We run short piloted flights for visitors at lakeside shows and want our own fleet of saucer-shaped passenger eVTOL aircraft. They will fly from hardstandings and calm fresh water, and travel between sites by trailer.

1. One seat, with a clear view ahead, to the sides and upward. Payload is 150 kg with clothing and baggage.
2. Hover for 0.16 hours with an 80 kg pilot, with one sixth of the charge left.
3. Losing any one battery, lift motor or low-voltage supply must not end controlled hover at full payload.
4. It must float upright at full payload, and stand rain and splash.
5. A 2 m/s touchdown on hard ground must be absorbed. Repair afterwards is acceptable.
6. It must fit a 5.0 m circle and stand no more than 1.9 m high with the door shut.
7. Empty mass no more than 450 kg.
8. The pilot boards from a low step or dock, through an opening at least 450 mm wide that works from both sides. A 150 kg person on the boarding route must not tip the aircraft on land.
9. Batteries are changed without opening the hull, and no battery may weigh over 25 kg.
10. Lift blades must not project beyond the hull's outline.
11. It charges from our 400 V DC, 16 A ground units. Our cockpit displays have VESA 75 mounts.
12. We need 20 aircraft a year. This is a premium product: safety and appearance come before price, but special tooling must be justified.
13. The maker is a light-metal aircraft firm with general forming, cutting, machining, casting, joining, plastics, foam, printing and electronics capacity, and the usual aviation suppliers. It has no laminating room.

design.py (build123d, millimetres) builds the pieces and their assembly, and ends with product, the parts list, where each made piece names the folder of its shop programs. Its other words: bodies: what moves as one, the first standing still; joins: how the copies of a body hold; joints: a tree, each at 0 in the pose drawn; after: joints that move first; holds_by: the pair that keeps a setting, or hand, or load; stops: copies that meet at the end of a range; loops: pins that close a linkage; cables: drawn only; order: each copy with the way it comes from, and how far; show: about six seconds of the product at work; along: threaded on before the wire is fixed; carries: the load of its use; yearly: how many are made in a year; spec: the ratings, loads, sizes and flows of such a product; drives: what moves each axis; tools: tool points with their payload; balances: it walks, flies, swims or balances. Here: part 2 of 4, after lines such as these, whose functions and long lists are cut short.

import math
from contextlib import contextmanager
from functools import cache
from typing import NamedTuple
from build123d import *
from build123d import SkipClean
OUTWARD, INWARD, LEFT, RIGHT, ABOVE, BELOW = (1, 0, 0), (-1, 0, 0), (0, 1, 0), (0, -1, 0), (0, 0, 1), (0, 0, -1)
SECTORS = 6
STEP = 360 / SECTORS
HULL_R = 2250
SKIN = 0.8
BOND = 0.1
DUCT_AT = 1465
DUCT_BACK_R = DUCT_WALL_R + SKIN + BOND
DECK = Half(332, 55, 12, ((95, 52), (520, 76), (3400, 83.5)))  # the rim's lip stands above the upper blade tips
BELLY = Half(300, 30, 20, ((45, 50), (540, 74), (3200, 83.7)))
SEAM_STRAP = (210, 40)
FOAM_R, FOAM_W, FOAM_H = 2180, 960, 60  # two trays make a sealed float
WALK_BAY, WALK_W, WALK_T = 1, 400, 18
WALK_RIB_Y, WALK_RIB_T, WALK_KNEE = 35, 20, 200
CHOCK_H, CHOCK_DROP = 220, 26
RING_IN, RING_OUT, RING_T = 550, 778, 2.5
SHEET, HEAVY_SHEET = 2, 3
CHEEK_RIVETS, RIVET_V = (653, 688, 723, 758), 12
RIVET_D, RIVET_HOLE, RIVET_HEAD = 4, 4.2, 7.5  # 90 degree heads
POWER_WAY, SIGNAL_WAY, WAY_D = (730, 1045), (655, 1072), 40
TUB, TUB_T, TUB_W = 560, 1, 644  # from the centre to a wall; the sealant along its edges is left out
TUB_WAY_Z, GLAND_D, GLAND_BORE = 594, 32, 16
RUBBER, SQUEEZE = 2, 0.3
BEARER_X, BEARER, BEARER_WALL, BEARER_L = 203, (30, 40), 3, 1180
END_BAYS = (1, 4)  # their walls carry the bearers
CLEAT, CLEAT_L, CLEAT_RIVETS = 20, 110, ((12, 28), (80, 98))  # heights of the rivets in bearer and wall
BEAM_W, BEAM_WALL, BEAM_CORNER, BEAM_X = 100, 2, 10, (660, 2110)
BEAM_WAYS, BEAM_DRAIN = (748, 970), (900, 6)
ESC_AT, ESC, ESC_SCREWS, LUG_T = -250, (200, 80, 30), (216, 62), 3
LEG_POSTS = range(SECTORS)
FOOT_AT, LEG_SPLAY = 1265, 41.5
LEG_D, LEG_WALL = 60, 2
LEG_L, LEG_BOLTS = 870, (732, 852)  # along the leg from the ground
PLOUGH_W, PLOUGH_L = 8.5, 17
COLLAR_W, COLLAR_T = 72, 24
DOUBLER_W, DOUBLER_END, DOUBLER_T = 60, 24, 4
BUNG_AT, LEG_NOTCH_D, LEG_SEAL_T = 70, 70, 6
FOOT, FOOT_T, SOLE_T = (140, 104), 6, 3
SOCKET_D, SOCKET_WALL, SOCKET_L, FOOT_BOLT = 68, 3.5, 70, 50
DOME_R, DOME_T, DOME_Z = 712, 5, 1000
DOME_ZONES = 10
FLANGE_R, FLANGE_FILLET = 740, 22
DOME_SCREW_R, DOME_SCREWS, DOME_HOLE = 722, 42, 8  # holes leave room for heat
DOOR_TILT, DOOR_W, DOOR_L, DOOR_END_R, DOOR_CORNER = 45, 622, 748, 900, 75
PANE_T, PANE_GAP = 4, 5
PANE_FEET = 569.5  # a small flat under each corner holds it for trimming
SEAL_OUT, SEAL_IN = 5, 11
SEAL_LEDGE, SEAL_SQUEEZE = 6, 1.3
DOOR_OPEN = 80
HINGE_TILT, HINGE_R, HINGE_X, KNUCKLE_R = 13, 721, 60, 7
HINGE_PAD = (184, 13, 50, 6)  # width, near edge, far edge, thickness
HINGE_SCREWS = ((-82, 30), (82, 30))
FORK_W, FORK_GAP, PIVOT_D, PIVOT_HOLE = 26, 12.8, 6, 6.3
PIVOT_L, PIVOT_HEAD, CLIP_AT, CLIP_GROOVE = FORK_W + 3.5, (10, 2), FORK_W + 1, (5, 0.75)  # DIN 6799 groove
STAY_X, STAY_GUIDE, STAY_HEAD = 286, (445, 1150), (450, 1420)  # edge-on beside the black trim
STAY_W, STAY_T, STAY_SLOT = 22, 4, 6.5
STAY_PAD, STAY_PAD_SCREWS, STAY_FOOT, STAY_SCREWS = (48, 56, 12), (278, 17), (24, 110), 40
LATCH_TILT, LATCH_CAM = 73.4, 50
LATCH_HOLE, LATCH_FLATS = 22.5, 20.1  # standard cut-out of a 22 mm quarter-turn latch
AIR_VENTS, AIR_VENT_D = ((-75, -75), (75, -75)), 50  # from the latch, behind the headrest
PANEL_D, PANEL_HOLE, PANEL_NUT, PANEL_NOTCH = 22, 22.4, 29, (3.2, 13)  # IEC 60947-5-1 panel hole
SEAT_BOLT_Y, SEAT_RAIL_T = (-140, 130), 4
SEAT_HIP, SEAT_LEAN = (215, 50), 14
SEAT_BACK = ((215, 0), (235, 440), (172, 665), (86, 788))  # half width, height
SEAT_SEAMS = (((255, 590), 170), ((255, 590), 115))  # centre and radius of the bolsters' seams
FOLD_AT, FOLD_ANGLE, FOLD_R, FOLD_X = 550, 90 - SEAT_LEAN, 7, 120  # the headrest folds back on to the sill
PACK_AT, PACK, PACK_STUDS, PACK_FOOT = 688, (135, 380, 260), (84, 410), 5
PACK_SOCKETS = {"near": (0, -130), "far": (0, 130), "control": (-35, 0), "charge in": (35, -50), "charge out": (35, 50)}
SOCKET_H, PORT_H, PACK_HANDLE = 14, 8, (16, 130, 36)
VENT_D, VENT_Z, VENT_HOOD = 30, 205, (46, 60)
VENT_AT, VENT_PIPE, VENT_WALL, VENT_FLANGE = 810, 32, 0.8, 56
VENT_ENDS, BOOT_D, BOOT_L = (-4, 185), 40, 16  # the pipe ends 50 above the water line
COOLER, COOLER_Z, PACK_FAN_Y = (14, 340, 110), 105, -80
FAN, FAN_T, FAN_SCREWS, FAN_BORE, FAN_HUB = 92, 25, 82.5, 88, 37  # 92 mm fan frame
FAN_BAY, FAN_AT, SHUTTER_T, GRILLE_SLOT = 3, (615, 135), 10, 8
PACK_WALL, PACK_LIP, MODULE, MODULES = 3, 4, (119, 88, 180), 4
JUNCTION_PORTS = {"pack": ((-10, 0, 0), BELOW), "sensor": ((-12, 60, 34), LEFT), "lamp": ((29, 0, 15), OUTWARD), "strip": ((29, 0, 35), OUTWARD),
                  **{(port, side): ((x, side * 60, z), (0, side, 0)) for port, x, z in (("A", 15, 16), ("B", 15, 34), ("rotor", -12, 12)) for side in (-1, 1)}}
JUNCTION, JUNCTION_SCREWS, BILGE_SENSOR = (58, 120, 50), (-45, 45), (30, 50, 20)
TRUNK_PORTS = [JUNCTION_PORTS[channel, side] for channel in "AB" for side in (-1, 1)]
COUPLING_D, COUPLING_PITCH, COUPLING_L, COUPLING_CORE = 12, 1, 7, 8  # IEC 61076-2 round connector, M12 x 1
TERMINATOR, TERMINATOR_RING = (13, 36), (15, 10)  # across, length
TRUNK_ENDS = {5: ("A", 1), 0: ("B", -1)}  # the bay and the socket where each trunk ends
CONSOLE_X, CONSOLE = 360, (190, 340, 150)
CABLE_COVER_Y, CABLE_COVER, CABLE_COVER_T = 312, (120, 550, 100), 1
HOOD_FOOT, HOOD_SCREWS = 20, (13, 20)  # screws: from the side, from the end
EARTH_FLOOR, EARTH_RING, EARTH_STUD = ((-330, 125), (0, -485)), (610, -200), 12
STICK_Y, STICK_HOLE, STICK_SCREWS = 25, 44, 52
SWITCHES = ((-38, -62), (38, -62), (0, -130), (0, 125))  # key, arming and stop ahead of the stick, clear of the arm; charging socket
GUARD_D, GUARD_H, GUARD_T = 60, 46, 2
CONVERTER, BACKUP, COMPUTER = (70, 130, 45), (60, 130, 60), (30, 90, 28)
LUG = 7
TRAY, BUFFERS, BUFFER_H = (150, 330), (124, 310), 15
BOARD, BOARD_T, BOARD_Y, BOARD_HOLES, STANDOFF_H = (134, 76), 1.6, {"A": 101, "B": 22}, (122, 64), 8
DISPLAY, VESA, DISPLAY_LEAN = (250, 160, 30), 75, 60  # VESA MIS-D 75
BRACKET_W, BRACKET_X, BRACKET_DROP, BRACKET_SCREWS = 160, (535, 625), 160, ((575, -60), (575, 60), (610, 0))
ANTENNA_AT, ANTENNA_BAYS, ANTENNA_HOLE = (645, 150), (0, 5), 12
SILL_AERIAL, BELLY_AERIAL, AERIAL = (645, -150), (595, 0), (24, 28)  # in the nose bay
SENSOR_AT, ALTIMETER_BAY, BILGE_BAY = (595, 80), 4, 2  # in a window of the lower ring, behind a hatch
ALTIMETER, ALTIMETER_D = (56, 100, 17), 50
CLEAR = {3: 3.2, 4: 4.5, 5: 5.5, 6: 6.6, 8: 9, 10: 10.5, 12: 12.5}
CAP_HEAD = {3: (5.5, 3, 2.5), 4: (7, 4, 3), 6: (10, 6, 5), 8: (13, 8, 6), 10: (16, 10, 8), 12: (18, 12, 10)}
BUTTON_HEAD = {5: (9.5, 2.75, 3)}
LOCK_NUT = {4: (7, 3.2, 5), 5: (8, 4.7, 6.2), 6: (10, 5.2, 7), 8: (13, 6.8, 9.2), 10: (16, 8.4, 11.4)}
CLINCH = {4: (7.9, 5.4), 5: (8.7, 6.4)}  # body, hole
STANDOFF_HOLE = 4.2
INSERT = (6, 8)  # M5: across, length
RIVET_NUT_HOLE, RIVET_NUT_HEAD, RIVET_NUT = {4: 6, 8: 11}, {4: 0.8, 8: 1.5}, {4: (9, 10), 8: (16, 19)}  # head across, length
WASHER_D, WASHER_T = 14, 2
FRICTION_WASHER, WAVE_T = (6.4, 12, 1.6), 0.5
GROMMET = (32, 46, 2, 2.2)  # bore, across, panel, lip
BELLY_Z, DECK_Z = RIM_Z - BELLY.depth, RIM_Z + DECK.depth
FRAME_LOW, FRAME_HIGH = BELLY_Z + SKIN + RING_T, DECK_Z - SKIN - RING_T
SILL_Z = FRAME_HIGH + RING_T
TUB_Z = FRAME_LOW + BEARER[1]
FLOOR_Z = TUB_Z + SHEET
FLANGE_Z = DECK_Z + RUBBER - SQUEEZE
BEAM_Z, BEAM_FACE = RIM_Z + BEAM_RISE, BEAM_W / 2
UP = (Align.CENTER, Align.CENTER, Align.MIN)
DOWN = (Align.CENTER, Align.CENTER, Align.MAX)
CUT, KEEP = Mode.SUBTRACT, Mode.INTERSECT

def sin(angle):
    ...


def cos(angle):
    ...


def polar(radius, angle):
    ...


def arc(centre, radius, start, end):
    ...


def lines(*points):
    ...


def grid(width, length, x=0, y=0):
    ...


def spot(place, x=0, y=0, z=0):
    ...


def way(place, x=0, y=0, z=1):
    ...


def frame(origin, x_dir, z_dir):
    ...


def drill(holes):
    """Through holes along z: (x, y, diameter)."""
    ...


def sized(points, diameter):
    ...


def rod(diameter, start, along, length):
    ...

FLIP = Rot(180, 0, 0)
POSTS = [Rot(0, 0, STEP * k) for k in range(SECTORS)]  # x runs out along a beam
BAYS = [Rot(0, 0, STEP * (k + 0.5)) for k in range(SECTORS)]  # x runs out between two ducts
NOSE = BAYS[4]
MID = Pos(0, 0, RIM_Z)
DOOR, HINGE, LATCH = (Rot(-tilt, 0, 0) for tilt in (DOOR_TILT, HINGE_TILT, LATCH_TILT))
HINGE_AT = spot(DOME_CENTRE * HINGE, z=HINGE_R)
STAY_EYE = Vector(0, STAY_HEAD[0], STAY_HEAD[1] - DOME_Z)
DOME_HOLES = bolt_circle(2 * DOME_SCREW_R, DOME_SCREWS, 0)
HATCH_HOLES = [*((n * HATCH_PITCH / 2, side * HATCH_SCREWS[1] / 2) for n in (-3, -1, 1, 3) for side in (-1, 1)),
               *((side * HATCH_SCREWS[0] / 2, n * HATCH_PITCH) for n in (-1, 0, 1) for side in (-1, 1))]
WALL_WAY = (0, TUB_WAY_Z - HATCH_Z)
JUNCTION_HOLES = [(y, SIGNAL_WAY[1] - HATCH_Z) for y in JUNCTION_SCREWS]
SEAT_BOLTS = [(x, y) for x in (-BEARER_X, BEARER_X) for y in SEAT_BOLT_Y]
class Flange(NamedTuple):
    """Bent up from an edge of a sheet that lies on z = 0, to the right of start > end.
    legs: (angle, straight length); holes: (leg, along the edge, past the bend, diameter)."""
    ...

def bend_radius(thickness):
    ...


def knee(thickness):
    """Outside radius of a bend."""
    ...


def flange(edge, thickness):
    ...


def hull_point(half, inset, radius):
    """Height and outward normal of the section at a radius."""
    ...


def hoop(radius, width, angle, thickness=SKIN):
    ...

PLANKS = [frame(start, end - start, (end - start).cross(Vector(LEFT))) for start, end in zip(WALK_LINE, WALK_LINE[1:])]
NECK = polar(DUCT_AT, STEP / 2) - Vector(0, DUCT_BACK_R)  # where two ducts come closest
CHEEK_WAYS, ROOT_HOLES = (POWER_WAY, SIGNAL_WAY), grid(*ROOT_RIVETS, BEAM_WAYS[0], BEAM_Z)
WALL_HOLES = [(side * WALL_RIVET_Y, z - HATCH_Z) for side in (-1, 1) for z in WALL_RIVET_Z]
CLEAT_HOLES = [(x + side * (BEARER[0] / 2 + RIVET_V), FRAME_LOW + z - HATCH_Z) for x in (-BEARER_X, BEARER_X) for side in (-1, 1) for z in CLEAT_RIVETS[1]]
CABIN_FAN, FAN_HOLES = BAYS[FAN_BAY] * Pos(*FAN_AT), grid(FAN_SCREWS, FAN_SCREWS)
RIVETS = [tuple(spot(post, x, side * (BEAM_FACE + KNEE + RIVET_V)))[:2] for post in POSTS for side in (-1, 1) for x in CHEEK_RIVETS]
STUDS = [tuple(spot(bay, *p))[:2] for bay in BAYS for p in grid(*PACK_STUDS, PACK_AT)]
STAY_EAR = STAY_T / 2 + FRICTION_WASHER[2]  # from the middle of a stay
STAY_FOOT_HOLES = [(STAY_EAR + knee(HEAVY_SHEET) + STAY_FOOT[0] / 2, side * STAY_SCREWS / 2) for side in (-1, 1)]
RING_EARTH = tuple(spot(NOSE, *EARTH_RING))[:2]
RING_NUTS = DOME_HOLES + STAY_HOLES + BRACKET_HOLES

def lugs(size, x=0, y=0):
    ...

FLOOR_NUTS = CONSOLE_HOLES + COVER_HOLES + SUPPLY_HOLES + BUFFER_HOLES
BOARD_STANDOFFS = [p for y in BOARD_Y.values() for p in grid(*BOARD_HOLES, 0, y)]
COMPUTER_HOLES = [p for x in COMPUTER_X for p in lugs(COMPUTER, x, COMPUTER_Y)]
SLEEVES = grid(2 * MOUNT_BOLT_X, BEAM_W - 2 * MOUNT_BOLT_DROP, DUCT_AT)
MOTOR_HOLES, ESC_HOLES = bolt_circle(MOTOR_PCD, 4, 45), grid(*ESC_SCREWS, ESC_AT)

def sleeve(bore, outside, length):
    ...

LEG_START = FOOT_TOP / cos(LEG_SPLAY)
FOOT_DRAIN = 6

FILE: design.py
def foot(thickness):
    with BuildPart() as plate:
        with BuildSketch():
            SlotOverall(*FOOT)
            Circle(FOOT_DRAIN / 2, mode=CUT)
        extrude(amount=thickness)
    return plate.part


def make_foot_plate():
    return foot(FOOT_T)


def make_sole():
    """Slides, so that the legs can spread in a landing."""
    return foot(SOLE_T)


def make_leg_doubler():
    """Spreads the leg bolts' load into a cheek."""
    span = LEG_BOLTS[1] - LEG_BOLTS[0]
    with BuildPart() as doubler:
        with BuildSketch():
            RectangleRounded(DOUBLER_W, span + 2 * DOUBLER_END, DOUBLER_END)
            with Locations((-PLOUGH_L / 2, span / 2)):
                SlotCenterToCenter(PLOUGH_L, PLOUGH_W, mode=CUT)
        extrude(amount=DOUBLER_T)
        add(drill([(0, -span / 2, CLEAR[12]), (0, span / 2, CLEAR[10])]), mode=CUT)
    return doubler.part


BUNG_D, COLLAR_BORE = LEG_D - 2 * LEG_WALL - BOND, LEG_D + 0.3


def make_leg_bung():
    with BuildPart() as bung:
        Cylinder(BUNG_D / 2, FOAM_H, align=UP)
    return bung.part


def make_leg_collar(cross_hole):
    """The upper one is bolted through the leg. The lower one is tapped, and leaves the leg whole where it bends most."""
    with BuildPart() as collar:
        with BuildSketch():
            RectangleRounded(COLLAR_W, 2 * BEAM_FACE, 20)
            Circle(COLLAR_BORE / 2, mode=CUT)
        extrude(amount=COLLAR_T / 2, both=True)
        chamfer(collar.edges().filter_by(GeomType.CIRCLE).filter_by(lambda e: e.is_closed), 0.5)
        add(rod(cross_hole, (0, -BEAM_FACE, 0), (0, 1, 0), 2 * BEAM_FACE), mode=CUT)
    return collar.part


# ---------------------------------------------------------------- dome and door

def dome_line(outset, edge):
    """The dome's section from the flange's edge to the crown, outset from the inside. The origin is the sphere's centre."""
    inside, base = DOME_R - DOME_T, FLANGE_Z - DOME_Z
    start = math.degrees(math.asin((base + FLANGE_FILLET) / (inside + FLANGE_FILLET)))
    cove, zone = polar(inside + FLANGE_FILLET, start), (90 - start) / DOME_ZONES
    return [*lines((edge, base + outset), (cove.X, base + outset)), arc(cove, FLANGE_FILLET - outset, 270, 180 + start),
            *(arc(Vector(), inside + outset, start + k * zone, start + (k + 1) * zone) for k in range(DOME_ZONES))]


def door_outline(grown):
    """The door's opening as seen along its middle ray, grown all round."""
    with BuildSketch() as outline:
        Rectangle(DOOR_W + 2 * grown, 2 * DOOR_L)
        for side in (-1, 1):
            with Locations((0, side * (DOOR_END_R - DOOR_L / 2))):
                Circle(DOOR_END_R + grown, mode=KEEP)
        fillet(outline.vertices(), DOOR_CORNER + grown)
    return outline.face()


def door_prism(grown):
    return Solid.extrude(door_outline(grown), (0, 0, 2 * DOME_R))


def ball_shell(inner, outer):
    """A patch of a hollow sphere round +z."""
    near, far = arc(Vector(), inner, 50, 130), arc(Vector(), outer, 50, 130)
    section = Face(Wire([near, far, *lines(near @ 0, far @ 0), *lines(near @ 1, far @ 1)]))
    return Solid.revolve(Rot(45, 0, 0) * section, 90, Axis.X)


def ray(place, x, y):
    """A frame at the dome's centre whose z passes through (x, y) on the dome, as seen from place."""
    return place * Plane((0, 0, 0), z_dir=(x, y, DOME_R)).location


BASE_RAYS = [ray(HINGE, x, -y) for x, y in HINGE_SCREWS]
LEAF_RAYS = [ray(HINGE, x, y) for x, y in HINGE_SCREWS]
STAY_RAYS = [ray(Location(), STAY_PAD_SCREWS[0], side * STAY_PAD_SCREWS[1]) for side in (-1, 1)]
STAY_BRACKETS = {side: frame((0, 0, 0), (side, 0, 0), STAY_EYE) for side in (1, -1)}
BRACKET_RAYS = [bracket * along for bracket in STAY_BRACKETS.values() for along in STAY_RAYS]
VENT_RAYS = [ray(Location(), x, y) for x, y in AIR_VENTS]
GLAZING_HOLE = 6.5


def radial_holes(rays, diameter, seen_from=Location()):
    return [seen_from.inverse() * r * rod(diameter, (0, 0, DOME_R - 20), (0, 0, 1), 40) for r in rays]


def make_dome():
    inside, outside = dome_line(0, FLANGE_R), dome_line(DOME_T, FLANGE_R)
    section = Face(Wire([*inside, *outside, *lines(inside[0] @ 0, outside[0] @ 0), *lines(inside[-1] @ 1, outside[-1] @ 1)]))
    with SkipClean(), BuildPart() as dome:
        revolve(Plane.YZ * section, Axis.Z, clean=False)
        add([DOOR * door_prism(0), *drill(sized(DOME_HOLES, DOME_HOLE)), *radial_holes(BASE_RAYS, GLAZING_HOLE)], mode=CUT, clean=False)
    return dome.part


def make_dome_gasket():
    with BuildPart() as gasket:
        with BuildSketch():
            Circle(FLANGE_R)
            Circle(2 * DOME_SCREW_R - FLANGE_R, mode=CUT)
            Polygon((0.1, 0), polar(HULL_R, -STEP / 2), polar(HULL_R, STEP / 2), align=None, mode=KEEP)
        extrude(amount=RUBBER)
        add(drill(sized(DOME_HOLES, CLEAR[6])), mode=CUT)
    return gasket.part


def pane_cutouts():
    """For the latch and the two vents, as seen along the latch."""
    with BuildSketch() as cutouts:
        Circle(LATCH_HOLE / 2)
        Rectangle(LATCH_FLATS, 2 * LATCH_HOLE, mode=KEEP)
        fillet(cutouts.vertices(), 4)
        with Locations([tuple(spot(along, z=DOME_R - PANE_T / 2))[:2] for along in VENT_RAYS]):
            Circle(AIR_VENT_D / 2 + 1)
    return cutouts.faces()


def make_door_pane():
    with BuildPart() as pane:
        add(ball_shell(DOME_R - PANE_T, DOME_R))
        add(Pos(0, 0, PANE_FEET) * door_prism(-PANE_GAP), mode=KEEP)
        add(radial_holes(LEAF_RAYS + BRACKET_RAYS, GLAZING_HOLE, DOOR), mode=CUT)
        add([DOOR.inverse() * LATCH * Solid.extrude(cutout, (0, 0, 2 * DOME_R)) for cutout in pane_cutouts()], mode=CUT)
    return pane.part


def make_air_vent():
    """Always open: it lets fresh air in, and keeps the barometers at outside pressure."""
    with BuildPart() as vent:
        with Locations([(0, y, -2) for y in range(-18, 19, 9)]):
            Box(AIR_VENT_D, 1.2, 9, rotation=(-45, 0, 0))  # louvres
        Cylinder(AIR_VENT_D / 2 - 1, 20, mode=KEEP)
        add(sleeve(AIR_VENT_D - 4, AIR_VENT_D + 14, 2))
        with Locations((0, 0, -6)):
            add(sleeve(AIR_VENT_D - 4, AIR_VENT_D, 6))
    return vent.part


SEAL_R = DOME_R - PANE_T + SEAL_SQUEEZE - SEAL_LEDGE


def make_door_seal():
    """Edge trim on the dome, with a ledge that the pane closes on."""
    with BuildPart() as seal:
        add(ball_shell(SEAL_R, DOME_R + 1.5))
        add(door_prism(SEAL_OUT) - door_prism(-SEAL_IN), mode=KEEP)
        add(ball_shell(DOME_R - DOME_T, DOME_R) - door_prism(0), mode=CUT)
        add(ball_shell(SEAL_R + SEAL_LEDGE, DOME_R + 5) & door_prism(-2), mode=CUT)
    return seal.part


def hinge_half(side, cheeks):
    """A pad that lies on the glazing, with lugs (x, thickness) that reach to the pin."""
    width, near, far, thickness = HINGE_PAD
    with BuildPart() as half:
        with BuildSketch(Plane.XY.offset(DOME_R - 20)):
            with Locations((0, side * (near + far) / 2)):
                RectangleRounded(width, far - near, 6)
        extrude(amount=40)
        add(ball_shell(DOME_R - 10, DOME_R + thickness), mode=KEEP)
        for x, thick in cheeks:
            with BuildSketch(Plane.YZ.offset(x)):
                with Locations((0, HINGE_R)):
                    Circle(KNUCKLE_R)
                    Polygon(*[(side * y, z) for y, z in ((0, -KNUCKLE_R), (near + 1, -KNUCKLE_R), (near + 1, -11), (far - 7, -11), (far - 7, -6), (2, 6.5))][::side], align=None)
            extrude(amount=thick / 2, both=True)
        add(ball_shell(DOME_R - 30, DOME_R), mode=CUT)
    return half.part


def make_hinge_base():
    cheek = (FORK_W - FORK_GAP) / 2
    with BuildPart() as base:
        add(hinge_half(-1, [(x + side * (FORK_W - cheek) / 2, cheek) for x in (-HINGE_X, HINGE_X) for side in (-1, 1)]))
        add([rod(PIVOT_HOLE, (-100, 0, HINGE_R), (1, 0, 0), 200), *radial_holes(BASE_RAYS, CLEAR[5], HINGE)], mode=CUT)
    return base.part


def make_hinge_leaf():
    lug = FORK_GAP - 0.8
    with BuildPart() as leaf:
        add(hinge_half(1, [(-HINGE_X, lug), (HINGE_X, lug)]))
        add([rod(PIVOT_HOLE, (-100, 0, HINGE_R), (1, 0, 0), 200), *radial_holes(LEAF_RAYS, CLEAR[5], HINGE)], mode=CUT)
    return leaf.part


def stay_reach(angle):
    """From a stay's eye to its guide, with the door open by this angle."""
    return (Vector(0, *STAY_GUIDE) - HINGE_AT - (Vector(0, *STAY_HEAD) - HINGE_AT).rotate(Axis.X, angle)).length


def make_door_stay():
    """Slides between friction washers; the end of its slot stops the open door."""
    near, far = stay_reach(0) - 10, stay_reach(DOOR_OPEN) - (STAY_SLOT - PIVOT_D) / 2
    with BuildPart() as stay:
        with BuildSketch():
            SlotCenterPoint((far / 2, 0), (0, 0), STAY_W)
            SlotCenterPoint(((near + far) / 2, 0), (far, 0), STAY_SLOT, mode=CUT)
            Circle(PIVOT_HOLE / 2, mode=CUT)
        extrude(amount=STAY_T)
    return stay.part


def stay_foot_flanges():
    x, reach, rise = STAY_EAR + knee(HEAVY_SHEET), sum(STAY_FOOT) / 2, STAY_GUIDE[1] - SILL_Z - knee(HEAVY_SHEET)
    return [Flange((x, reach), (x, -reach), ((90, rise + 10),), tuple((0, reach + side * STAY_FOOT[1] / 2, rise, PIVOT_HOLE) for side in (-1, 1)))]


def make_stay_foot():
    """With a hole at each end, it serves left and right."""
    ear, = stay_foot_flanges()
    with BuildPart() as angle:
        with BuildSketch() as base:
            with Locations(ear.end):
                Rectangle(STAY_FOOT[0], sum(STAY_FOOT), align=Align.MIN)
            fillet(base.vertices().group_by(Axis.X)[-1], 15)
        extrude(amount=HEAVY_SHEET)
        add(drill(sized(STAY_FOOT_HOLES, CLEAR[5])), mode=CUT)
        add(flange(ear, HEAVY_SHEET))
    return angle.part


STAY_FORK_X = STAY_X + 7.5 - FORK_W / 2


def make_stay_bracket():
    """A pad on the inside of the pane, with a fork for the stay's eye."""
    under, (width, length, thickness) = DOME_R - PANE_T, STAY_PAD
    with BuildPart() as bracket:
        with BuildSketch():
            with Locations((STAY_FORK_X + (FORK_W - width) / 2, 0)):
                RectangleRounded(width, length, 8)
        extrude(amount=DOME_R)
        add(ball_shell(under - thickness, under + 1), mode=KEEP)
        with BuildSketch(Plane.YZ.offset(STAY_FORK_X)):
            with Locations((0, STAY_EYE.length)):
                Circle(KNUCKLE_R + 2)
                Rectangle(2 * KNUCKLE_R + 4, 45, align=(Align.CENTER, Align.MIN))
                Circle(PIVOT_HOLE / 2, mode=CUT)
        extrude(amount=FORK_W / 2, both=True)
        with Locations((STAY_X, 0, STAY_EYE.length)):
            Box(STAY_T + 1, length, STAY_W + 8, mode=CUT)
        add(ball_shell(under, under + 40), mode=CUT)
        add(radial_holes(STAY_RAYS, INSERT[0]), mode=CUT)
    return bracket.part


def make_clevis_pin():
    with BuildPart() as pin:
        Cylinder(PIVOT_D / 2, PIVOT_L, align=DOWN)
        chamfer(pin.edges().sort_by(Axis.Z)[0], 0.5)
        Cylinder(PIVOT_HEAD[0] / 2, PIVOT_HEAD[1], align=UP)
        with Locations((0, 0, -CLIP_AT)):
            add(sleeve(CLIP_GROOVE[0], PIVOT_HEAD[0], CLIP_GROOVE[1]), mode=CUT)
    return pin.part


def make_e_clip():
    with BuildPart() as clip:
        with BuildSketch():
            Circle(5.5)
            Circle(2.5, mode=CUT)
            Polygon((0, -1.9), (6, -2.2), (6, 2.2), (0, 1.9), align=None, mode=CUT)
        extrude(amount=0.7)
    return clip.part


def make_latch_housing():
    with BuildPart() as housing:
        Cylinder(PANEL_D / 2, 13, align=DOWN)
        Box(LATCH_FLATS - 0.2, 2 * PANEL_D, 13, align=DOWN, mode=KEEP)
        Cylinder(15, 3, align=UP)
        Hole(5.05)
    return housing.part


def make_latch_handle():
    with BuildPart() as handle:
        with BuildSketch(Plane.XY.offset(3)):
            Circle(10)
            SlotOverall(54, 9)
        extrude(amount=16)
        with Locations((0, 0, -13.1)):
            Cylinder(5, 17, align=UP)
            Box(7, 7, 3, align=DOWN)
    return handle.part


def make_latch_cam():
    """Cranked tongue with a ramp on each side, and the inside handle."""
    grip = math.sqrt(SEAL_R ** 2 - LATCH_CAM ** 2) - DOME_R + 2 * SQUEEZE
    with BuildPart() as cam:
        with BuildSketch(Plane.YZ):
            Polygon((-10, -16.1), (23, -16.1), (29, grip - 3), (LATCH_CAM, grip - 3), (LATCH_CAM, grip), (27, grip), (21, -13.1), (-10, -13.1), align=None)
        extrude(amount=9, both=True)
        chamfer(cam.edges().filter_by(Axis.Y).group_by(Axis.Z)[-1], 1.5)
        with Locations((0, 0, -16.1)):
            Box(54, 9, 16, align=DOWN)
            Box(7, 7, 3, align=UP, mode=CUT)
    return cam.part


# ---------------------------------------------------------------- cockpit

BACKREST = Plane((0, *SEAT_HIP), (1, 0, 0), (0, -cos(SEAT_LEAN), sin(SEAT_LEAN)))


def back_outline(grown):
    with BuildSketch() as outline:
        half = [(x + grown, y + grown * (y > 0)) for x, y in SEAT_BACK]
        Polygon(*half, *((-x, y) for x, y in half[::-1]), align=None)
        fillet(outline.vertices().filter_by(lambda v: v.Y > 1), 50)
    return outline.face()


SHELL_T, CUSHION_T = 8, 55
FOLD = BACKREST.location * Pos(0, FOLD_AT, -SHELL_T - FOLD_R)


def beyond_fold(side):
    """The plane that parts the headrest (1) or the back (-1) from the other."""
    return Plane(FOLD.position, OUTWARD, way(FOLD, 0, side, 0)).offset(0.2)

def back_shell(side):
    """The shell above (1) or below (-1) the fold, with its two knuckles."""
    with BuildPart() as back:
        extrude(BACKREST * back_outline(10), -SHELL_T, dir=BACKREST.z_dir)
        split(bisect_by=beyond_fold(side))
        for end in (-1, 1):
            with BuildSketch(FOLD * Pos(end * (FOLD_X - side * 10.2), 0) * Plane.YZ.location):
                Circle(FOLD_R - 0.5)
                Polygon(*[(side * y, z) for y, z in ((1, 1 - FOLD_R), (50, FOLD_R + 1), (1, FOLD_R + 1))][::side], align=None)
            extrude(amount=10, both=True)
    return back.part


def fold_pin(diameter, reach):
    return FOLD * rod(diameter, (-reach, 0, 0), OUTWARD, reach + FOLD_X + 22)


def make_seat_shell():
    with BuildPart() as seat:
        with Locations((0, SEAT_HIP[0] + 12, SEAT_HIP[1])):
            Box(2 * BEARER_X - 30, 430, SHELL_T, align=(Align.CENTER, Align.MAX, Align.MAX))
        add(back_shell(-1))
        for side in (-1, 1):
            with Locations((side * BEARER_X, sum(SEAT_BOLT_Y) / 2, 0)):
                Box(40, 310, SEAT_RAIL_T, align=UP)
                with Locations((-side * 18, 0, 0)):
                    Box(SEAT_RAIL_T, 310, SEAT_HIP[1] - 4, align=UP)
        add([fold_pin(PIVOT_HOLE, BEARER_X), *(rod(CLEAR[8], (x, y, 0), (0, 0, 1), SEAT_RAIL_T) for x, y in SEAT_BOLTS)], mode=CUT)
    return seat.part


def make_headrest_shell():
    """The button on the pin's end, at the pilot's shoulder, frees its lock."""
    with BuildPart() as headrest:
        add(back_shell(1))
        add([fold_pin(PIVOT_D, BEARER_X), FOLD * rod(2 * FOLD_R - 1, (-BEARER_X, 0, 0), INWARD, 20)])
    return headrest.part


def back_cushion(side):
    with BuildPart() as cushion:
        extrude(BACKREST * back_outline(0), CUSHION_T, dir=BACKREST.z_dir)
        fillet(cushion.faces().sort_by(Axis(BACKREST.origin, BACKREST.z_dir))[-1].edges().sort_by(Axis.Z)[1:], 22)
        split(bisect_by=beyond_fold(side))
    return cushion.part


def make_seat_cushion():
    return back_cushion(-1)


def make_headrest_cushion():
    with BuildPart() as cushion:
        add(back_cushion(1))
        for (x, y), radius in SEAT_SEAMS:
            with BuildSketch(BACKREST.offset(CUSHION_T)):
                with Locations((-x, y), (x, y)):
                    Circle(radius + 1.5)
                    Circle(radius - 1.5, mode=CUT)
            extrude(amount=-6, mode=CUT)
    return cushion.part


def make_seat_squab():
    """Goes in after the seat's screws."""
    with BuildPart() as squab:
        with Locations((0, SEAT_HIP[0] - 5, SEAT_HIP[1])):
            Box(420, 430, 70, align=(Align.CENTER, Align.MAX, Align.MIN))
        fillet(squab.edges().group_by(Axis.Z)[-1] + squab.edges().filter_by(Axis.Z), 22)
        split(bisect_by=BACKREST.offset(CUSHION_T))
    return squab.part


def make_harness():
    with BuildPart() as belts:
        with BuildSketch(BACKREST.offset(CUSHION_T)):
            with Locations((0, 130)):
                Rectangle(380, 50)
            for side in (-1, 1):
                Polygon(*[(side * x, y) for x, y in ((0, 150), (50, 150), (115, FOLD_AT - 5), (65, FOLD_AT - 5))][::side], align=None)
        extrude(amount=2)
        with BuildSketch(BACKREST.offset(CUSHION_T)):
            with Locations((0, 135)):
                Circle(38)  # buckle
        extrude(amount=16)
    return belts.part


def hood_flanges(size, thickness):
    x, y = size[0] / 2 - knee(thickness), size[1] / 2
    legs = ((90, size[2] - 2 * knee(thickness)), (-90, HOOD_FOOT))
    holes = tuple((1, u, HOOD_SCREWS[0] - bend_radius(thickness), CLEAR[4] + 0.5) for u in (HOOD_SCREWS[1], size[1] - HOOD_SCREWS[1]))
    return [Flange((x, -y), (x, y), legs, holes), Flange((-x, y), (-x, -y), legs, holes)]


def hood(size, thickness):
    """A hat section, lying on its top."""
    with BuildPart() as cover:
        Box(size[0] - 2 * knee(thickness), size[1], thickness, align=UP)
        add([flange(edge, thickness) for edge in hood_flanges(size, thickness)])
    return cover.part


def make_control_console():
    with BuildPart() as console:
        add(hood(CONSOLE, HEAVY_SHEET))
        add(drill([(0, STICK_Y, STICK_HOLE), *sized(grid(STICK_SCREWS, STICK_SCREWS, 0, STICK_Y), CLEAR[4]), *sized(SWITCHES, PANEL_HOLE)]), mode=CUT)
        with Locations(*SWITCHES):
            Box(*PANEL_NOTCH, HEAVY_SHEET, align=(Align.CENTER, Align.MIN, Align.MIN), mode=CUT)  # against turning
    return console.part


def make_avionics_cover():
    with BuildPart() as cover:
        add(hood(CONSOLE, SHEET))
        add(drill([(x, y, 8) for x in range(-40, 41, 20) for y in range(-120, 121, 40)]), mode=CUT)
    return cover.part


def make_cable_cover():
    return hood(CABLE_COVER, CABLE_COVER_T)


DISPLAY_V = DISPLAY[1] / 2 + 15
VESA_HOLES = grid(VESA, VESA, BRACKET_W / 2, DISPLAY_V)


def bracket_flanges():
    return [Flange((BRACKET_X[0], BRACKET_W / 2), (BRACKET_X[0], -BRACKET_W / 2), ((-DISPLAY_LEAN, BRACKET_DROP),), tuple((0, u, v, CLEAR[4]) for u, v in VESA_HOLES))]


def make_display_bracket():
    with BuildPart() as bracket:
        with BuildSketch() as outline:
            with Locations((sum(BRACKET_X) / 2, 0)):
                Rectangle(BRACKET_X[1] - BRACKET_X[0], BRACKET_W)
            fillet(outline.vertices().group_by(Axis.X)[-1], 15)
        extrude(amount=HEAVY_SHEET)
        add(drill(sized(BRACKET_SCREWS, CLEAR[5])), mode=CUT)
        add([flange(edge, HEAVY_SHEET) for edge in bracket_flanges()])
    return bracket.part


SIDE_TRIM, REAR_TRIM = (-80, 51), 52  # degrees round the sill


def sill_trim(angle):
    with BuildPart() as trim:
        add(hoop(RING_IN - 3, RING_T + 4, angle, 11))
        add(hoop(RING_IN, RING_T, angle + 1, 11), mode=CUT)
    return trim.part


def make_side_sill_trim():
    return sill_trim(SIDE_TRIM[1] - SIDE_TRIM[0])


def make_rear_sill_trim():
    return sill_trim(REAR_TRIM)


def make_display():
    with BuildPart() as display:
        Box(*DISPLAY, align=UP)
        fillet(display.edges().filter_by(Axis.Z), 10)
        with Locations((0, 0, DISPLAY[2])):
            Box(DISPLAY[0] - 26, DISPLAY[1] - 24, 2, mode=CUT)
        add([rod(4, (x, y, 0), (0, 0, 1), 8) for x, y in grid(VESA, VESA)], mode=CUT)
    return display.part


STICK_FLANGE, STICK_PIVOT = 8, 14


def make_stick_base():
    """Hangs under the console; its ball socket stands up through the hole."""
    with BuildPart() as base:
        Box(STICK_SCREWS + 12, STICK_SCREWS + 12, STICK_FLANGE, align=DOWN)
        add(drill(sized(grid(STICK_SCREWS, STICK_SCREWS), 4)), mode=CUT)
        Box(42, 42, 45, align=DOWN)
        Cylinder(STICK_HOLE / 2 - 1, STICK_PIVOT + 5, align=UP)
        with Locations((0, 0, STICK_PIVOT)):
            Sphere(12.05, mode=CUT)
    return base.part


def make_stick_grip():
    with BuildPart() as grip:
        with Locations((0, 0, 35)):
            Cone(15, 19, 110, align=UP)
        fillet(grip.edges().filter_by(GeomType.CIRCLE), 9)
        Cylinder(5, 40, align=UP)
        Sphere(12)
        add(rod(22, (-4, 6, 138), OUTWARD, 8))  # thumb wheel for climb and descent
    return grip.part


def panel_head(height, pocket):
    """Bezel and M22 barrel of a panel switch or socket."""
    with BuildPart() as head:
        Cylinder(15, height, align=UP)
        chamfer(head.edges().sort_by(Axis.Z)[-1], 1.2)
        Cylinder(PANEL_D / 2, 16, align=DOWN)
        with Locations((0, 0, 2)):
            Cylinder(pocket / 2 + 0.1, height, align=UP, mode=CUT)
    return head.part


def make_panel_nut():
    with BuildPart() as nut:
        add(sleeve(PANEL_D, PANEL_NUT, 5))
        with PolarLocations(14.6, 12):
            Cylinder(1.2, 5, align=UP, mode=CUT)
    return nut.part


SWITCH_DEEP = 45


def make_contact_block():
    with BuildPart() as block:
        with Locations((0, 0, -16)):
            Box(30, 34, 6, align=DOWN)
            Box(20, 40, SWITCH_DEEP - 16, align=DOWN)
    return block.part


def switch_knob(width, height):
    with BuildPart() as knob:
        with Locations((0, 0, 2)):
            Cylinder(9.5, 8.5, align=UP)
        with BuildSketch(Plane.YZ):
            with Locations((0, 10)):
                RectangleRounded(24, height - 10, 6, align=(Align.CENTER, Align.MIN))
        extrude(amount=width / 2, both=True)
    return knob.part


def make_key_lock():
    return switch_knob(2.5, 42)


def make_arming_knob():
    return switch_knob(7, 28)


def make_switch_head():
    return panel_head(9, 19)


def make_stop_body():
    return panel_head(11, 18)


def make_charging_socket():
    return panel_head(14, 20)


def make_stop_guard():
    """Stands 5 above the button, so that only a finger or thumb put into it presses."""
    with BuildPart() as guard:
        Cylinder(GUARD_D / 2, GUARD_H, align=UP)
        with Locations((0, 0, GUARD_T)):
            Cylinder(GUARD_D / 2 - GUARD_T, GUARD_H, align=UP, mode=CUT)
        Hole(PANEL_HOLE / 2)
    return guard.part


def make_stop_button():
    with BuildPart() as button:
        with Locations((0, 0, 20)):
            Cylinder(20, 19, align=UP)
        fillet(button.edges().sort_by(Axis.Z)[-1], 9)
        with Locations((0, 0, 7)):
            Cylinder(9, 14, align=UP)
    return button.part


# ---------------------------------------------------------------- electrics

HOOD_X, HOOD_Z = VENT_AT - PACK_AT, VENT_Z - BOOT_D


def make_pack_case():
    depth, width, height = PACK
    with BuildPart() as pack:
        Box(depth - 2 * PACK_LIP, width - 2 * PACK_LIP, height, align=UP)
        with Locations((0, 0, height - 30)):
            Box(depth, width, 8)  # flange of the cover
        fillet(pack.edges().filter_by(Axis.Z), 12)
        with BuildSketch():
            RectangleRounded(PACK_STUDS[0] + 26, PACK_STUDS[1] + 26, 10)
        extrude(amount=PACK_FOOT)
        add(drill(sized(grid(*PACK_STUDS), CLEAR[8] + 1)), mode=CUT)
        with Locations([(*p, height) for p in PACK_SOCKETS.values()]):
            Cylinder(15, SOCKET_H, align=UP)
        add(rod(20, (0, 0, TUB_WAY_Z - FRAME_LOW), INWARD, depth / 2))  # outlet for a converter
        with BuildSketch(Plane.XY.offset(HOOD_Z)):  # vent hood
            SlotCenterPoint((HOOD_X / 2, 0), (HOOD_X, 0), VENT_HOOD[0])
        extrude(amount=VENT_HOOD[1])
        with Locations((0, 0, height)):
            Box(*PACK_HANDLE, align=UP)
            Box(PACK_HANDLE[0], PACK_HANDLE[1] - 20, PACK_HANDLE[2] - 10, align=UP, mode=CUT)
        with Locations((0, 0, PACK_FOOT)):
            Box(depth - 2 * (PACK_LIP + PACK_WALL), MODULES * (MODULE[1] + 1), height - PACK_FOOT - PACK_WALL, align=UP, mode=CUT)
        add([rod(VENT_D, (0, 0, VENT_Z), OUTWARD, HOOD_X), rod(BOOT_D, (HOOD_X, 0, HOOD_Z), ABOVE, VENT_HOOD[1] - PACK_WALL)], mode=CUT)
        with Locations((-35, 70, height)):
            Box(30, 56, SOCKET_H, align=UP)  # service plug
    return pack.part


def make_pack_burst_disc():
    with BuildPart() as disc:
        Cylinder(VENT_D / 2, 1, align=UP)
    return disc.part


def make_pack_vent_seal():
    """Grips the vent pipe as the pack is set down."""
    with BuildPart() as seal:
        add(sleeve(VENT_PIPE - 4 * SQUEEZE, BOOT_D, BOOT_L))
        chamfer(seal.edges().filter_by(GeomType.CIRCLE).group_by(Axis.Z)[0].sort_by(SortBy.RADIUS)[0], 2.5)
    return seal.part


def make_pack_cooler():
    """Cold plate with covered fins: the fan blows into it, and the air leaves at both ends."""
    thickness, length, height = COOLER
    with BuildPart() as cooler:
        Box(height, length, thickness, align=UP)
        with Locations((0, 0, 1.5)):
            with GridLocations(height / 11, 0, 11, 1):
                Box(height / 11 - 1, length, thickness - 2.3, align=UP, mode=CUT)
            with Locations((0, PACK_FAN_Y)):
                Cylinder(FAN_BORE / 2, thickness, align=UP, mode=CUT)
    return cooler.part


def make_fan():
    """Frame, struts and impeller; it blows toward z = 0."""
    with BuildPart() as fan:
        with BuildSketch(Plane.XY, Plane.XY.offset(FAN_T - 4)):
            RectangleRounded(FAN, FAN, 4)
        extrude(amount=4)
        Cylinder(FAN / 2 - 0.2, FAN_T, align=UP)
        add(drill([(0, 0, FAN_BORE), *sized(FAN_HOLES, CLEAR[4])]), mode=CUT)
        with PolarLocations(0, 2, 0, 180):
            Box(FAN_BORE + 1, 4, 3, align=UP)
        Cylinder(FAN_HUB / 2, FAN_T - 1, align=UP)
        with PolarLocations((FAN_BORE + FAN_HUB) / 4 - 3.5, 7):
            with Locations((0, 0, FAN_T / 2 + 1)):
                Box((FAN_BORE - FAN_HUB) / 2 + 2, 18, 1.2, rotation=(45, 0, 0))
    return fan.part


def make_fan_shutter():
    """Its flaps lift in the fan's draught, and shut against air from the hull."""
    with BuildPart() as shutter:
        with BuildSketch():
            RectangleRounded(FAN, FAN, 4)
            Circle(FAN_BORE / 2, mode=CUT)
        extrude(amount=SHUTTER_T)
        with Locations([(0, y, SHUTTER_T / 2) for y in range(-30, 31, 12)]):
            Box(FAN_BORE + 2, 0.6, SHUTTER_T - 1, rotation=(20, 0, 0))
        add(drill(sized(FAN_HOLES, CLEAR[4])), mode=CUT)
    return shutter.part


def make_cell_module():
    """27 pouch cells in series, with their tabs on top."""
    depth, width, height = MODULE
    with BuildPart() as module:
        Box(*MODULE, align=UP)
        with Locations((0, 0, height)):
            Box(depth / 3, width, 6, align=DOWN, mode=CUT)
            with GridLocations(0, width / 12, 1, 11):
                Box(depth, 2, 6, align=DOWN, mode=CUT)
    return module.part


def make_pack_contactor():
    with BuildPart() as contactor:
        Cylinder(24, 50, align=UP)
        with GridLocations(22, 0, 2, 1):
            Cylinder(3, 62, align=UP)
    return contactor.part


def make_pack_fuse():
    with BuildPart() as fuse:
        Box(26, 110, 14, align=UP)
        add(rod(22, (0, -28, 20), LEFT, 56))
    return fuse.part


def make_pack_branch_fuse():
    with BuildPart() as fuse:
        Box(14, 46, 6, align=UP)
        add(rod(10, (0, -19, 9), LEFT, 38))
    return fuse.part


def make_pack_charge_relay():
    return potted_case((40, 30, 36))


def make_pack_management_board():
    with BuildPart() as board:
        Box(100, 100, BOARD_T, align=UP)
        with GridLocations(76, 50, 2, 2):
            Box(10, 36, 11, align=UP)  # a sense plug for each module
        Box(16, 16, 4, align=UP)
    return board.part


def potted_case(size):
    with BuildPart() as case:
        Box(*size, align=UP)
        fillet(case.edges().filter_by(Axis.Z), 4)
    return case.part


def lugged_case(size):
    with BuildPart() as case:
        add(potted_case(size))
        with BuildSketch():
            RectangleRounded(20, size[1] + 2 * LUG + 12, 5)
        extrude(amount=LUG_T)
        add(drill(sized(lugs(size), CLEAR[4])), mode=CUT)
    return case.part


def make_junction_box():
    with BuildPart() as box:
        add(potted_case(JUNCTION))
        add([rod(14, point, along, PORT_H) for point, along in JUNCTION_PORTS.values()])  # keyed sockets
        add([rod(COUPLING_D, point, along, PORT_H) for point, along in TRUNK_PORTS], mode=CUT)
        add([rod(COUPLING_CORE, point, along, PORT_H) for point, along in TRUNK_PORTS])
        add([rod(4, (-JUNCTION[0] / 2, y, JUNCTION[2] / 2), OUTWARD, 9) for y in JUNCTION_SCREWS], mode=CUT)
    return box.part


def make_bus_terminator():
    """Screws into a trunk socket until its ring seats."""
    with BuildPart() as plug:
        Cylinder(COUPLING_D / 2, COUPLING_L, align=DOWN)
        Cylinder(COUPLING_CORE / 2 + 0.15, COUPLING_L, align=DOWN, mode=CUT)
        for across, length in (TERMINATOR_RING, TERMINATOR):
            Cylinder(across / 2, length, align=UP)
        mouth, *_, end = plug.edges().group_by(Axis.Z)
        chamfer(mouth + end, 0.5)
    return plug.part


def make_bilge_sensor():
    return potted_case(BILGE_SENSOR)


def make_converter():
    return lugged_case(CONVERTER)


def make_backup_battery():
    return lugged_case(BACKUP)


def make_avionics_case():
    return lugged_case(COMPUTER)


def make_radar_altimeter():
    with BuildPart() as radar:
        add(potted_case(ALTIMETER))
        Cylinder(ALTIMETER_D / 2, 2, align=DOWN)
    return radar.part


def make_satellite_antenna():
    with BuildPart() as antenna:
        Cylinder(25, 12, align=UP)
        fillet(antenna.edges().sort_by(Axis.Z)[-1], 6)
        Cylinder(ANTENNA_HOLE / 2 - 0.5, 10, align=DOWN)
    return antenna.part


def make_radio_aerial():
    with BuildPart() as aerial:
        Cylinder(AERIAL[0] / 2, AERIAL[1], align=UP)
        fillet(aerial.edges().sort_by(Axis.Z)[-1], 8)
        Cylinder(ANTENNA_HOLE / 2 - 0.5, 10, align=DOWN)
    return aerial.part


def make_avionics_tray():
    with BuildPart() as tray:
        with BuildSketch():
            RectangleRounded(*TRAY, 8)
        extrude(amount=SHEET)
        add(drill([*sized(grid(*BUFFERS), CLEAR[4]), *sized(COMPUTER_HOLES, CLINCH[4][1]), *sized(BOARD_STANDOFFS, STANDOFF_HOLE)]), mode=CUT)
    return tray.part


def make_rubber_buffer():
    with BuildPart() as buffer:
        Cylinder(7.5, BUFFER_H, align=UP)
        Cylinder(2, 10, align=DOWN)
        with Locations((0, 0, BUFFER_H)):
            Cylinder(2, 10, align=UP)
    return buffer.part


def make_distribution_board():
    with BuildPart() as board:
        Box(*BOARD, BOARD_T, align=UP)
        add(drill(sized(grid(*BOARD_HOLES), CLEAR[3])), mode=CUT)
    return board.part


def make_grommet():
    bore, across, panel, lip = GROMMET
    with BuildPart() as rubber:
        with Locations((0, 0, -lip), (0, 0, panel)):
            Cylinder(across / 2, lip, align=UP)
        fillet(rubber.edges(), 0.4 * lip)
        Cylinder(WAY_D / 2, panel, align=UP)
        Hole(bore / 2)
    return rubber.part


def hexagon(flats, height, bore):
    with BuildPart() as nut:
        with BuildSketch():
            RegularPolygon(flats / 2, 6, major_radius=False)
            Circle(bore / 2, mode=CUT)
        extrude(amount=height)
    return nut.part


def make_wall_gland():
    """Closes in two halves round leads that already have their plugs."""
    # Its slit insert, with a hole for each lead, is left out
    with BuildPart() as gland:
        add(hexagon(GLAND_D + 7, 18, GLAND_BORE))
        Cylinder(GLAND_D / 2, 14, align=DOWN)
        Hole(GLAND_BORE / 2)
    return gland.part


def make_wall_gland_nut():
    return hexagon(GLAND_D + 7, 7, GLAND_D)


# ---------------------------------------------------------------- fasteners

@cache
def make_cap_screw(d, length, heads=None):
    across, high, key = (BUTTON_HEAD if heads == "button" else CAP_HEAD)[d]
    with BuildPart() as screw:
        Cylinder(across / 2, high, align=UP)
        chamfer(screw.edges().sort_by(Axis.Z)[-1], 0.8 * high if heads == "button" else 0.1 * d)
        Cylinder(d / 2, length, align=DOWN)
        with BuildSketch(Plane.XY.offset(high)):
            RegularPolygon(key / 2, 6, major_radius=False)
        extrude(amount=-0.55 * high, mode=CUT)
    return screw.part


def make_button_screw(d, length):
    return make_cap_screw(d, length, "button")


@cache
def make_lock_nut(d):
    flats, body, high = LOCK_NUT[d]
    with BuildPart() as nut:
        add(hexagon(flats, body, d))
        Cylinder(0.45 * flats, high, align=UP)
        Hole(d / 2)
    return nut.part


@cache
def make_clinch_nut(d):
    with BuildPart() as nut:
        Cylinder(CLINCH[d][0] / 2, 2, align=UP)
        Cylinder(CLINCH[d][1] / 2, 0.9, align=DOWN)
        Hole(d / 2)
    return nut.part


def make_sealing_washer():
    return sleeve(5.3, WASHER_D, WASHER_T)


def make_friction_washer():
    return sleeve(*FRICTION_WASHER)


def make_wave_washer():
    return sleeve(*FRICTION_WASHER[:2], WAVE_T)


def make_standoff(length):
    return sleeve(3, STANDOFF_HOLE, length)


def make_insert():
    with BuildPart() as insert:
        Cylinder(INSERT[0] / 2, INSERT[1], align=DOWN)
        Hole(5 / 2)
    return insert.part


def make_clinch_stud(d, length):
    with BuildPart() as stud:
        Cylinder(d / 2, length, align=UP)
        chamfer(stud.edges().sort_by(Axis.Z)[-1], 0.6)
    return stud.part


def make_dome_rivet(d, grip):
    """A sealed blind rivet, as set."""
    with BuildPart() as rivet:
        with BuildSketch(Plane.XZ):
            Polygon((0, -grip - 0.8 * d), (0.7 * d, -grip - 0.8 * d), (0.7 * d, -grip), (d / 2, -grip), (d / 2, 0), (d, 0), (d / 2, 0.3 * d), (0, 0.3 * d), align=None)
        revolve(axis=Axis.Z)
    return rivet.part


def make_frame_rivet():
    grip, sink = RING_T + SHEET, (RIVET_HEAD - RIVET_D) / 2
    with BuildPart() as rivet:
        with BuildSketch(Plane.XZ):
            Polygon((0, -grip - 2), (2.9, -grip - 2), (2.9, -grip), (RIVET_D / 2, -grip), (RIVET_D / 2, -sink), (RIVET_HEAD / 2, 0), (0, 0), align=None)
        revolve(axis=Axis.Z)
    return rivet.part


def make_rivet_nut(d):
    across, length = RIVET_NUT[d]
    with BuildPart() as nut:
        Cylinder(across / 2, RIVET_NUT_HEAD[d], align=UP)
        Cylinder(RIVET_NUT_HOLE[d] / 2, length, align=DOWN)
        Hole(d / 2)
    return nut.part


# ---------------------------------------------------------------- places, joins and order of assembly

PLACES, BODIES, JOINS, BENCHES = {}, {"airframe": []}, [], [[]]
LIFT = (0, 0, 700)
TO_OUT, TO_IN, TO_LEFT, TO_RIGHT = Rot(0, 90, 0), Rot(0, -90, 0), Rot(-90, 0, 0), Rot(90, 0, 0)  # where z then points


def socket_screw(size):
    """The small ones bear on plastics, and so have a nylon patch."""
    return f"Socket screw {size}, " + ("locking patch" if size.startswith(("M3", "M4")) else "thread lock")


def button_screw(size):
    """A nylon patch locks it without harming the polycarbonate."""
    return f"Button screw {size}, locking patch"


def xyz(vector):
    return [round(v, 4) + 0 for v in vector]


def place(piece, at, body=None):
    PLACES.setdefault(piece, []).append(at)
    copy = f"{piece}-{len(PLACES[piece])}"
    if body:
        BODIES.setdefault(body, []).append(copy)
    return copy


def join(copies, **kinds):
    JOINS.extend([copy, other, kind] for kind, others in kinds.items() for other in others for copy in copies)


def step(copies, come, travel, via=(), **more):
    """via: further straight moves, from the place outward."""
    way_in = {"path": [xyz(Vector(come) * travel), *map(xyz, via)]} if via else {"from": xyz(come), "travel": travel}
    BENCHES[-1].append({"put": list(copies), **(way_in if BENCHES[-1] else {}), **more})


def fit(piece, at, come=ABOVE, travel=40, via=(), points=((0, 0),), body=None, **kinds):
    """One step: copies of a piece at points of the frame at, the side that they come from, and what they are joined to."""
    copies = [place(piece, at * Pos(*p), body) for p in points]
    step(copies, way(at, *come), travel, via)
    join(copies, **kinds)
    return copies


def comes_with(piece, at, body=None):
    """Another part of the bought unit that was fitted last."""
    BENCHES[-1][-1]["put"].append(place(piece, at, body))


@contextmanager
def aside(group, come=ABOVE, travel=700, **more):
    """What is fitted inside is built on a bench, and then brought in as one."""
    BENCHES.append([])
    yield
    steps = BENCHES.pop()
    BENCHES[-1].append({"group": group, "steps": steps})
    step(["@" + group], come, travel, **more)


def nth(piece, *numbers):
    """Copies by their number round the hull."""
    return [f"{piece}-{n % len(PLACES[piece]) + 1}" for n in numbers]


def level(z):
    return Pos(0, 0, z)


def clinch(d, sheet, face, points):
    """Nuts pressed into the underside of a sheet."""
    fit(f"Clinch nut M{d}", face * FLIP, travel=10, points=[(x, -y) for x, y in points], press=sheet)


def build_post(k):
    post = POSTS[k]
    right, left = post * Pos(0, -BEAM_FACE) * TO_RIGHT, post * Pos(0, BEAM_FACE) * TO_LEFT
    tube = fit("Beam", post * level(BEAM_Z))
    fit("Beam sleeve", right * Pos(0, BEAM_Z, -BEAM_W), travel=110, points=SLEEVES, glue=tube)
    for rotor in ROTORS[2 * k:2 * k + 2]:
        fit("Rivet nut M4", rotor.seat, travel=15, points=ESC_HOLES, crimp=tube)
    for piece, face, up in (("Right cheek", right, 1), ("Left cheek", left, -1)):
        cheek = fit(piece, face, glue=tube)
        fit("Root rivet", face * level(SHEET), travel=15, points=[(x, up * z) for x, z in ROOT_HOLES])
        fit("Cable grommet", face, points=[(x, up * z) for x, z in CHEEK_WAYS] + [(x, up * BEAM_Z, -BEAM_WALL) for x in BEAM_WAYS])
        if k in LEG_POSTS:
            middle = up * (BEAM_FACE + SHEET + DOUBLER_T / 2)
            fit("Leg doubler", LEGS[k] * level(sum(LEG_BOLTS) / 2) * TO_RIGHT * level(middle - DOUBLER_T / 2), (0, 0, up), glue=cheek)
    if k in LEG_POSTS:
        for piece, z in zip(("Pivot collar", "Leg collar"), LEG_BOLTS):
            fit(piece, LEGS[k] * level(z), INWARD, 200)
        for side in (TO_RIGHT, TO_LEFT):
            fit(socket_screw("M12x25"), LEGS[k] * level(LEG_BOLTS[0]) * side * level(BEAM_FACE + SHEET + DOUBLER_T))


def build_bearer(x, ring):
    with aside(("right", "left")[x > 0] + " bearer"):
        bearer = fit("Floor bearer", Pos(x, 0, FRAME_LOW + BEARER[1] / 2), glue=ring)
        for k in END_BAYS:
            for side in (-1, 1):
                corner = Pos(x, 0) * BAYS[k] * Pos(TUB + TUB_T, side * BEARER[0] / 2, FRAME_LOW)
                fit("Bearer cleat", corner * Rot(0, 0, 45 * side - 45), (1, 1, 0), 10, glue=bearer)
                fit("Bearer rivet", corner * Rot(-90 * side, 0, 0) * level(SHEET), travel=15, points=[(RIVET_V, -side * z) for z in CLEAT_RIVETS[0]])
    return bearer


def build_wall(k, floor):
    wall, at_end = WALLS[k], k in END_BAYS
    with aside(f"wall {k + 1}"):
        sheet = fit("Tub end wall" if at_end else "Tub wall", wall, glue=floor + nth("Left cheek", k) + nth("Right cheek", k + 1))
        fit("Hatch standoff", wall * level(TUB_T) * FLIP, BELOW, 10, points=HATCH_HOLES, press=sheet)
        fit("Junction box", JUNCTIONS[k], OUTWARD)
        fit(socket_screw("M4x8"), wall * Rot(0, 180, 0), points=JUNCTION_HOLES)
        if k in TRUNK_ENDS:
            point, along = JUNCTION_PORTS[TRUNK_ENDS[k]]
            fit("Bus terminator", JUNCTIONS[k] * frame(point, OUTWARD, along) * level(PORT_H), travel=15)
        fit("Wall gland", wall * Pos(*WALL_WAY) * FLIP)
        fit("Wall gland nut", wall * Pos(*WALL_WAY, TUB_T))
    fit("Wall rivet", wall * Rot(0, 180, 0), travel=60, via=[LIFT], points=WALL_HOLES + CLEAT_HOLES * at_end)


def build_frame():
    lower = fit("Lower ring", level(FRAME_LOW) * FLIP)
    fit("Pack stud", level(FRAME_LOW - RING_T), BELOW, points=STUDS, press=lower)
    fit("Earth stud", level(FRAME_LOW - RING_T), BELOW, points=[RING_EARTH], press=lower)
    fit("Lock nut M6", level(FRAME_LOW), points=[RING_EARTH])
    for k in range(SECTORS):
        with aside(f"post {k + 1}"):
            build_post(k)
    fit("Frame rivet", level(FRAME_LOW - RING_T) * FLIP, travel=15, points=RIVETS)
    pan = fit("Belly pan", level(BELLY_Z), BELOW, glue=lower)
    fit("Radar altimeter", BAYS[ALTIMETER_BAY] * Pos(*SENSOR_AT, BELLY_Z + SKIN), glue=pan)
    fit("Bilge sensor", BAYS[BILGE_BAY] * Pos(*SENSOR_AT, BELLY_Z + SKIN), glue=pan)
    fit("Radio aerial", NOSE * Pos(*BELLY_AERIAL, BELLY_Z) * FLIP, glue=pan)
    bearers = build_bearer(-BEARER_X, lower) + build_bearer(BEARER_X, lower)
    with aside("floor"):
        floor = fit("Cockpit floor", level(TUB_Z), glue=bearers)
        clinch(4, floor, level(TUB_Z), FLOOR_NUTS)
        fit("Earth stud", level(TUB_Z), BELOW, points=EARTH_FLOOR, press=floor)
        fit("Lock nut M6", level(FLOOR_Z), points=EARTH_FLOOR)
    for bearer, x in zip(bearers, (-BEARER_X, BEARER_X)):
        fit("Rivet nut M8", level(FLOOR_Z), points=[(x, y) for y in SEAT_BOLT_Y], crimp=[bearer])
    for k in range(SECTORS):
        build_wall(k, floor)
    with aside("upper ring", travel=100):
        clinch(5, fit("Upper ring", level(FRAME_HIGH)), level(FRAME_HIGH), RING_NUTS)
        shutter = CABIN_FAN * level(FRAME_HIGH - FAN_T - SHUTTER_T)
        fit(socket_screw("M4x45"), CABIN_FAN * level(SILL_Z), travel=50, points=FAN_HOLES)
        fit("Cabin fan", shutter * level(SHUTTER_T), BELOW, 50)
        fit("Fan shutter", shutter, BELOW)
        fit("Lock nut M4", shutter * FLIP, points=FAN_HOLES)
    fit("Frame rivet", level(SILL_Z), travel=15, points=RIVETS)

def build_shells(piece, half, ring, stiffeners):
    """Every other shell goes on first."""
    shells, side = {}, MID if half is DECK else MID * FLIP
    for k in (*range(0, SECTORS, 2), *range(1, SECTORS, 2)):
        bonds = [ring, *nth("Nose former", k, k + 1), *stiffeners.get(k, ())]
        shells[k] = fit(piece, BAYS[k] * side, travel=400, glue=bonds)
    return shells


def build_duct(k, belly):
    """The walls are lowered into the bays and close sideways round the beam, on a round gauge; the left one brings the straps for the inner seam."""
    # Toughened epoxy paste bonds and seals the laps; its fillets, which fair the collars' edges, are left out
    duct, former, straps = POSTS[k] * MID * Pos(DUCT_AT, 0), nth("Nose former", k), []
    with aside(f"left duct wall {k + 1}", way(duct, *LEFT), BEAM_W, via=[LIFT]):
        wall = fit("Left duct wall", duct, glue=belly[k] + former)
        for half, side in ((DECK, duct), (BELLY, duct * FLIP)):
            middle = half.depth - half.lip - 2 - SEAM_STRAP[0] / 2
            straps += fit("Seam strap", side * Pos(-DUCT_BACK_R, 0, middle) * TO_IN, glue=wall)
    fit("Right duct wall", duct, RIGHT, BEAM_W, via=[LIFT], glue=belly[(k - 1) % SECTORS] + former + straps)


def on_belly(k, radius, turn=0):
    height, normal = hull_point(BELLY, 0, radius)
    return BAYS[k] * MID * FLIP * Rot(0, 0, turn) * frame((radius, 0, height), LEFT, normal)


def build_leg(k, shells):
    leg = LEGS[k]
    with aside(f"leg {k + 1}", way(leg, *BELOW), 300):
        ground = POSTS[k] * Pos(FOOT_AT - LEG_START * sin(LEG_SPLAY), 0)
        plate = fit("Foot plate", ground * level(SOLE_T))
        fit("Foot socket", leg, weld=plate)
        fit("Sole", ground, BELOW, glue=plate)
        tube = fit("Landing leg", leg, travel=120)
        fit("Leg bung", leg * level(BUNG_AT), travel=LEG_L, glue=tube)
        fit("Foot bolt", leg * Pos(0, SOCKET_D / 2, FOOT_BOLT) * TO_LEFT, travel=90)
        fit("Lock nut M6", leg * Pos(0, -SOCKET_D / 2, FOOT_BOLT) * TO_RIGHT)
    face = BEAM_FACE + SHEET + DOUBLER_T
    fit("Leg bolt", leg * Pos(0, -face) * TO_RIGHT, travel=135, via=[way(POSTS[k], 90, -245, 0), LIFT], points=[(0, LEG_BOLTS[1])])
    fit("Lock nut M10", leg * Pos(0, face) * TO_LEFT, via=[way(POSTS[k], 90, 250, 0), LIFT], points=[(0, -LEG_BOLTS[1])])
    seal = [place("Leg seal", POSTS[k] * MID * FLIP)]
    BENCHES[-1].append({"put": seal, "in_place": "poured"})
    join(seal, glue=tube + shells)


def build_walkway(belly, walls, float_top):
    bay, ribs = BAYS[WALK_BAY] * MID, []
    for side, wall in zip((-1, 1), walls):
        rib = fit("Walkway rib", bay * Pos(0, side * (WALK_RIB_Y + WALK_RIB_T / 2) + WALK_RIB_T / 2) * TO_RIGHT, LEFT, 700, glue=belly + float_top)
        chock = Pos(NECK.X - WALK_RIB_T / 2, side * (NECK.Y + WALK_RIB_Y + WALK_RIB_T) / 2, -CHOCK_DROP - CHOCK_H / 2)
        fit("Walkway chock", bay * chock * TO_OUT, travel=150, via=[LIFT], glue=[wall] + rib)
        ribs += rib
    return [fit(piece, bay * at, travel=100, glue=ribs)[0] for piece, at in zip(("Inner walkway plank", "Outer walkway plank"), PLANKS)]
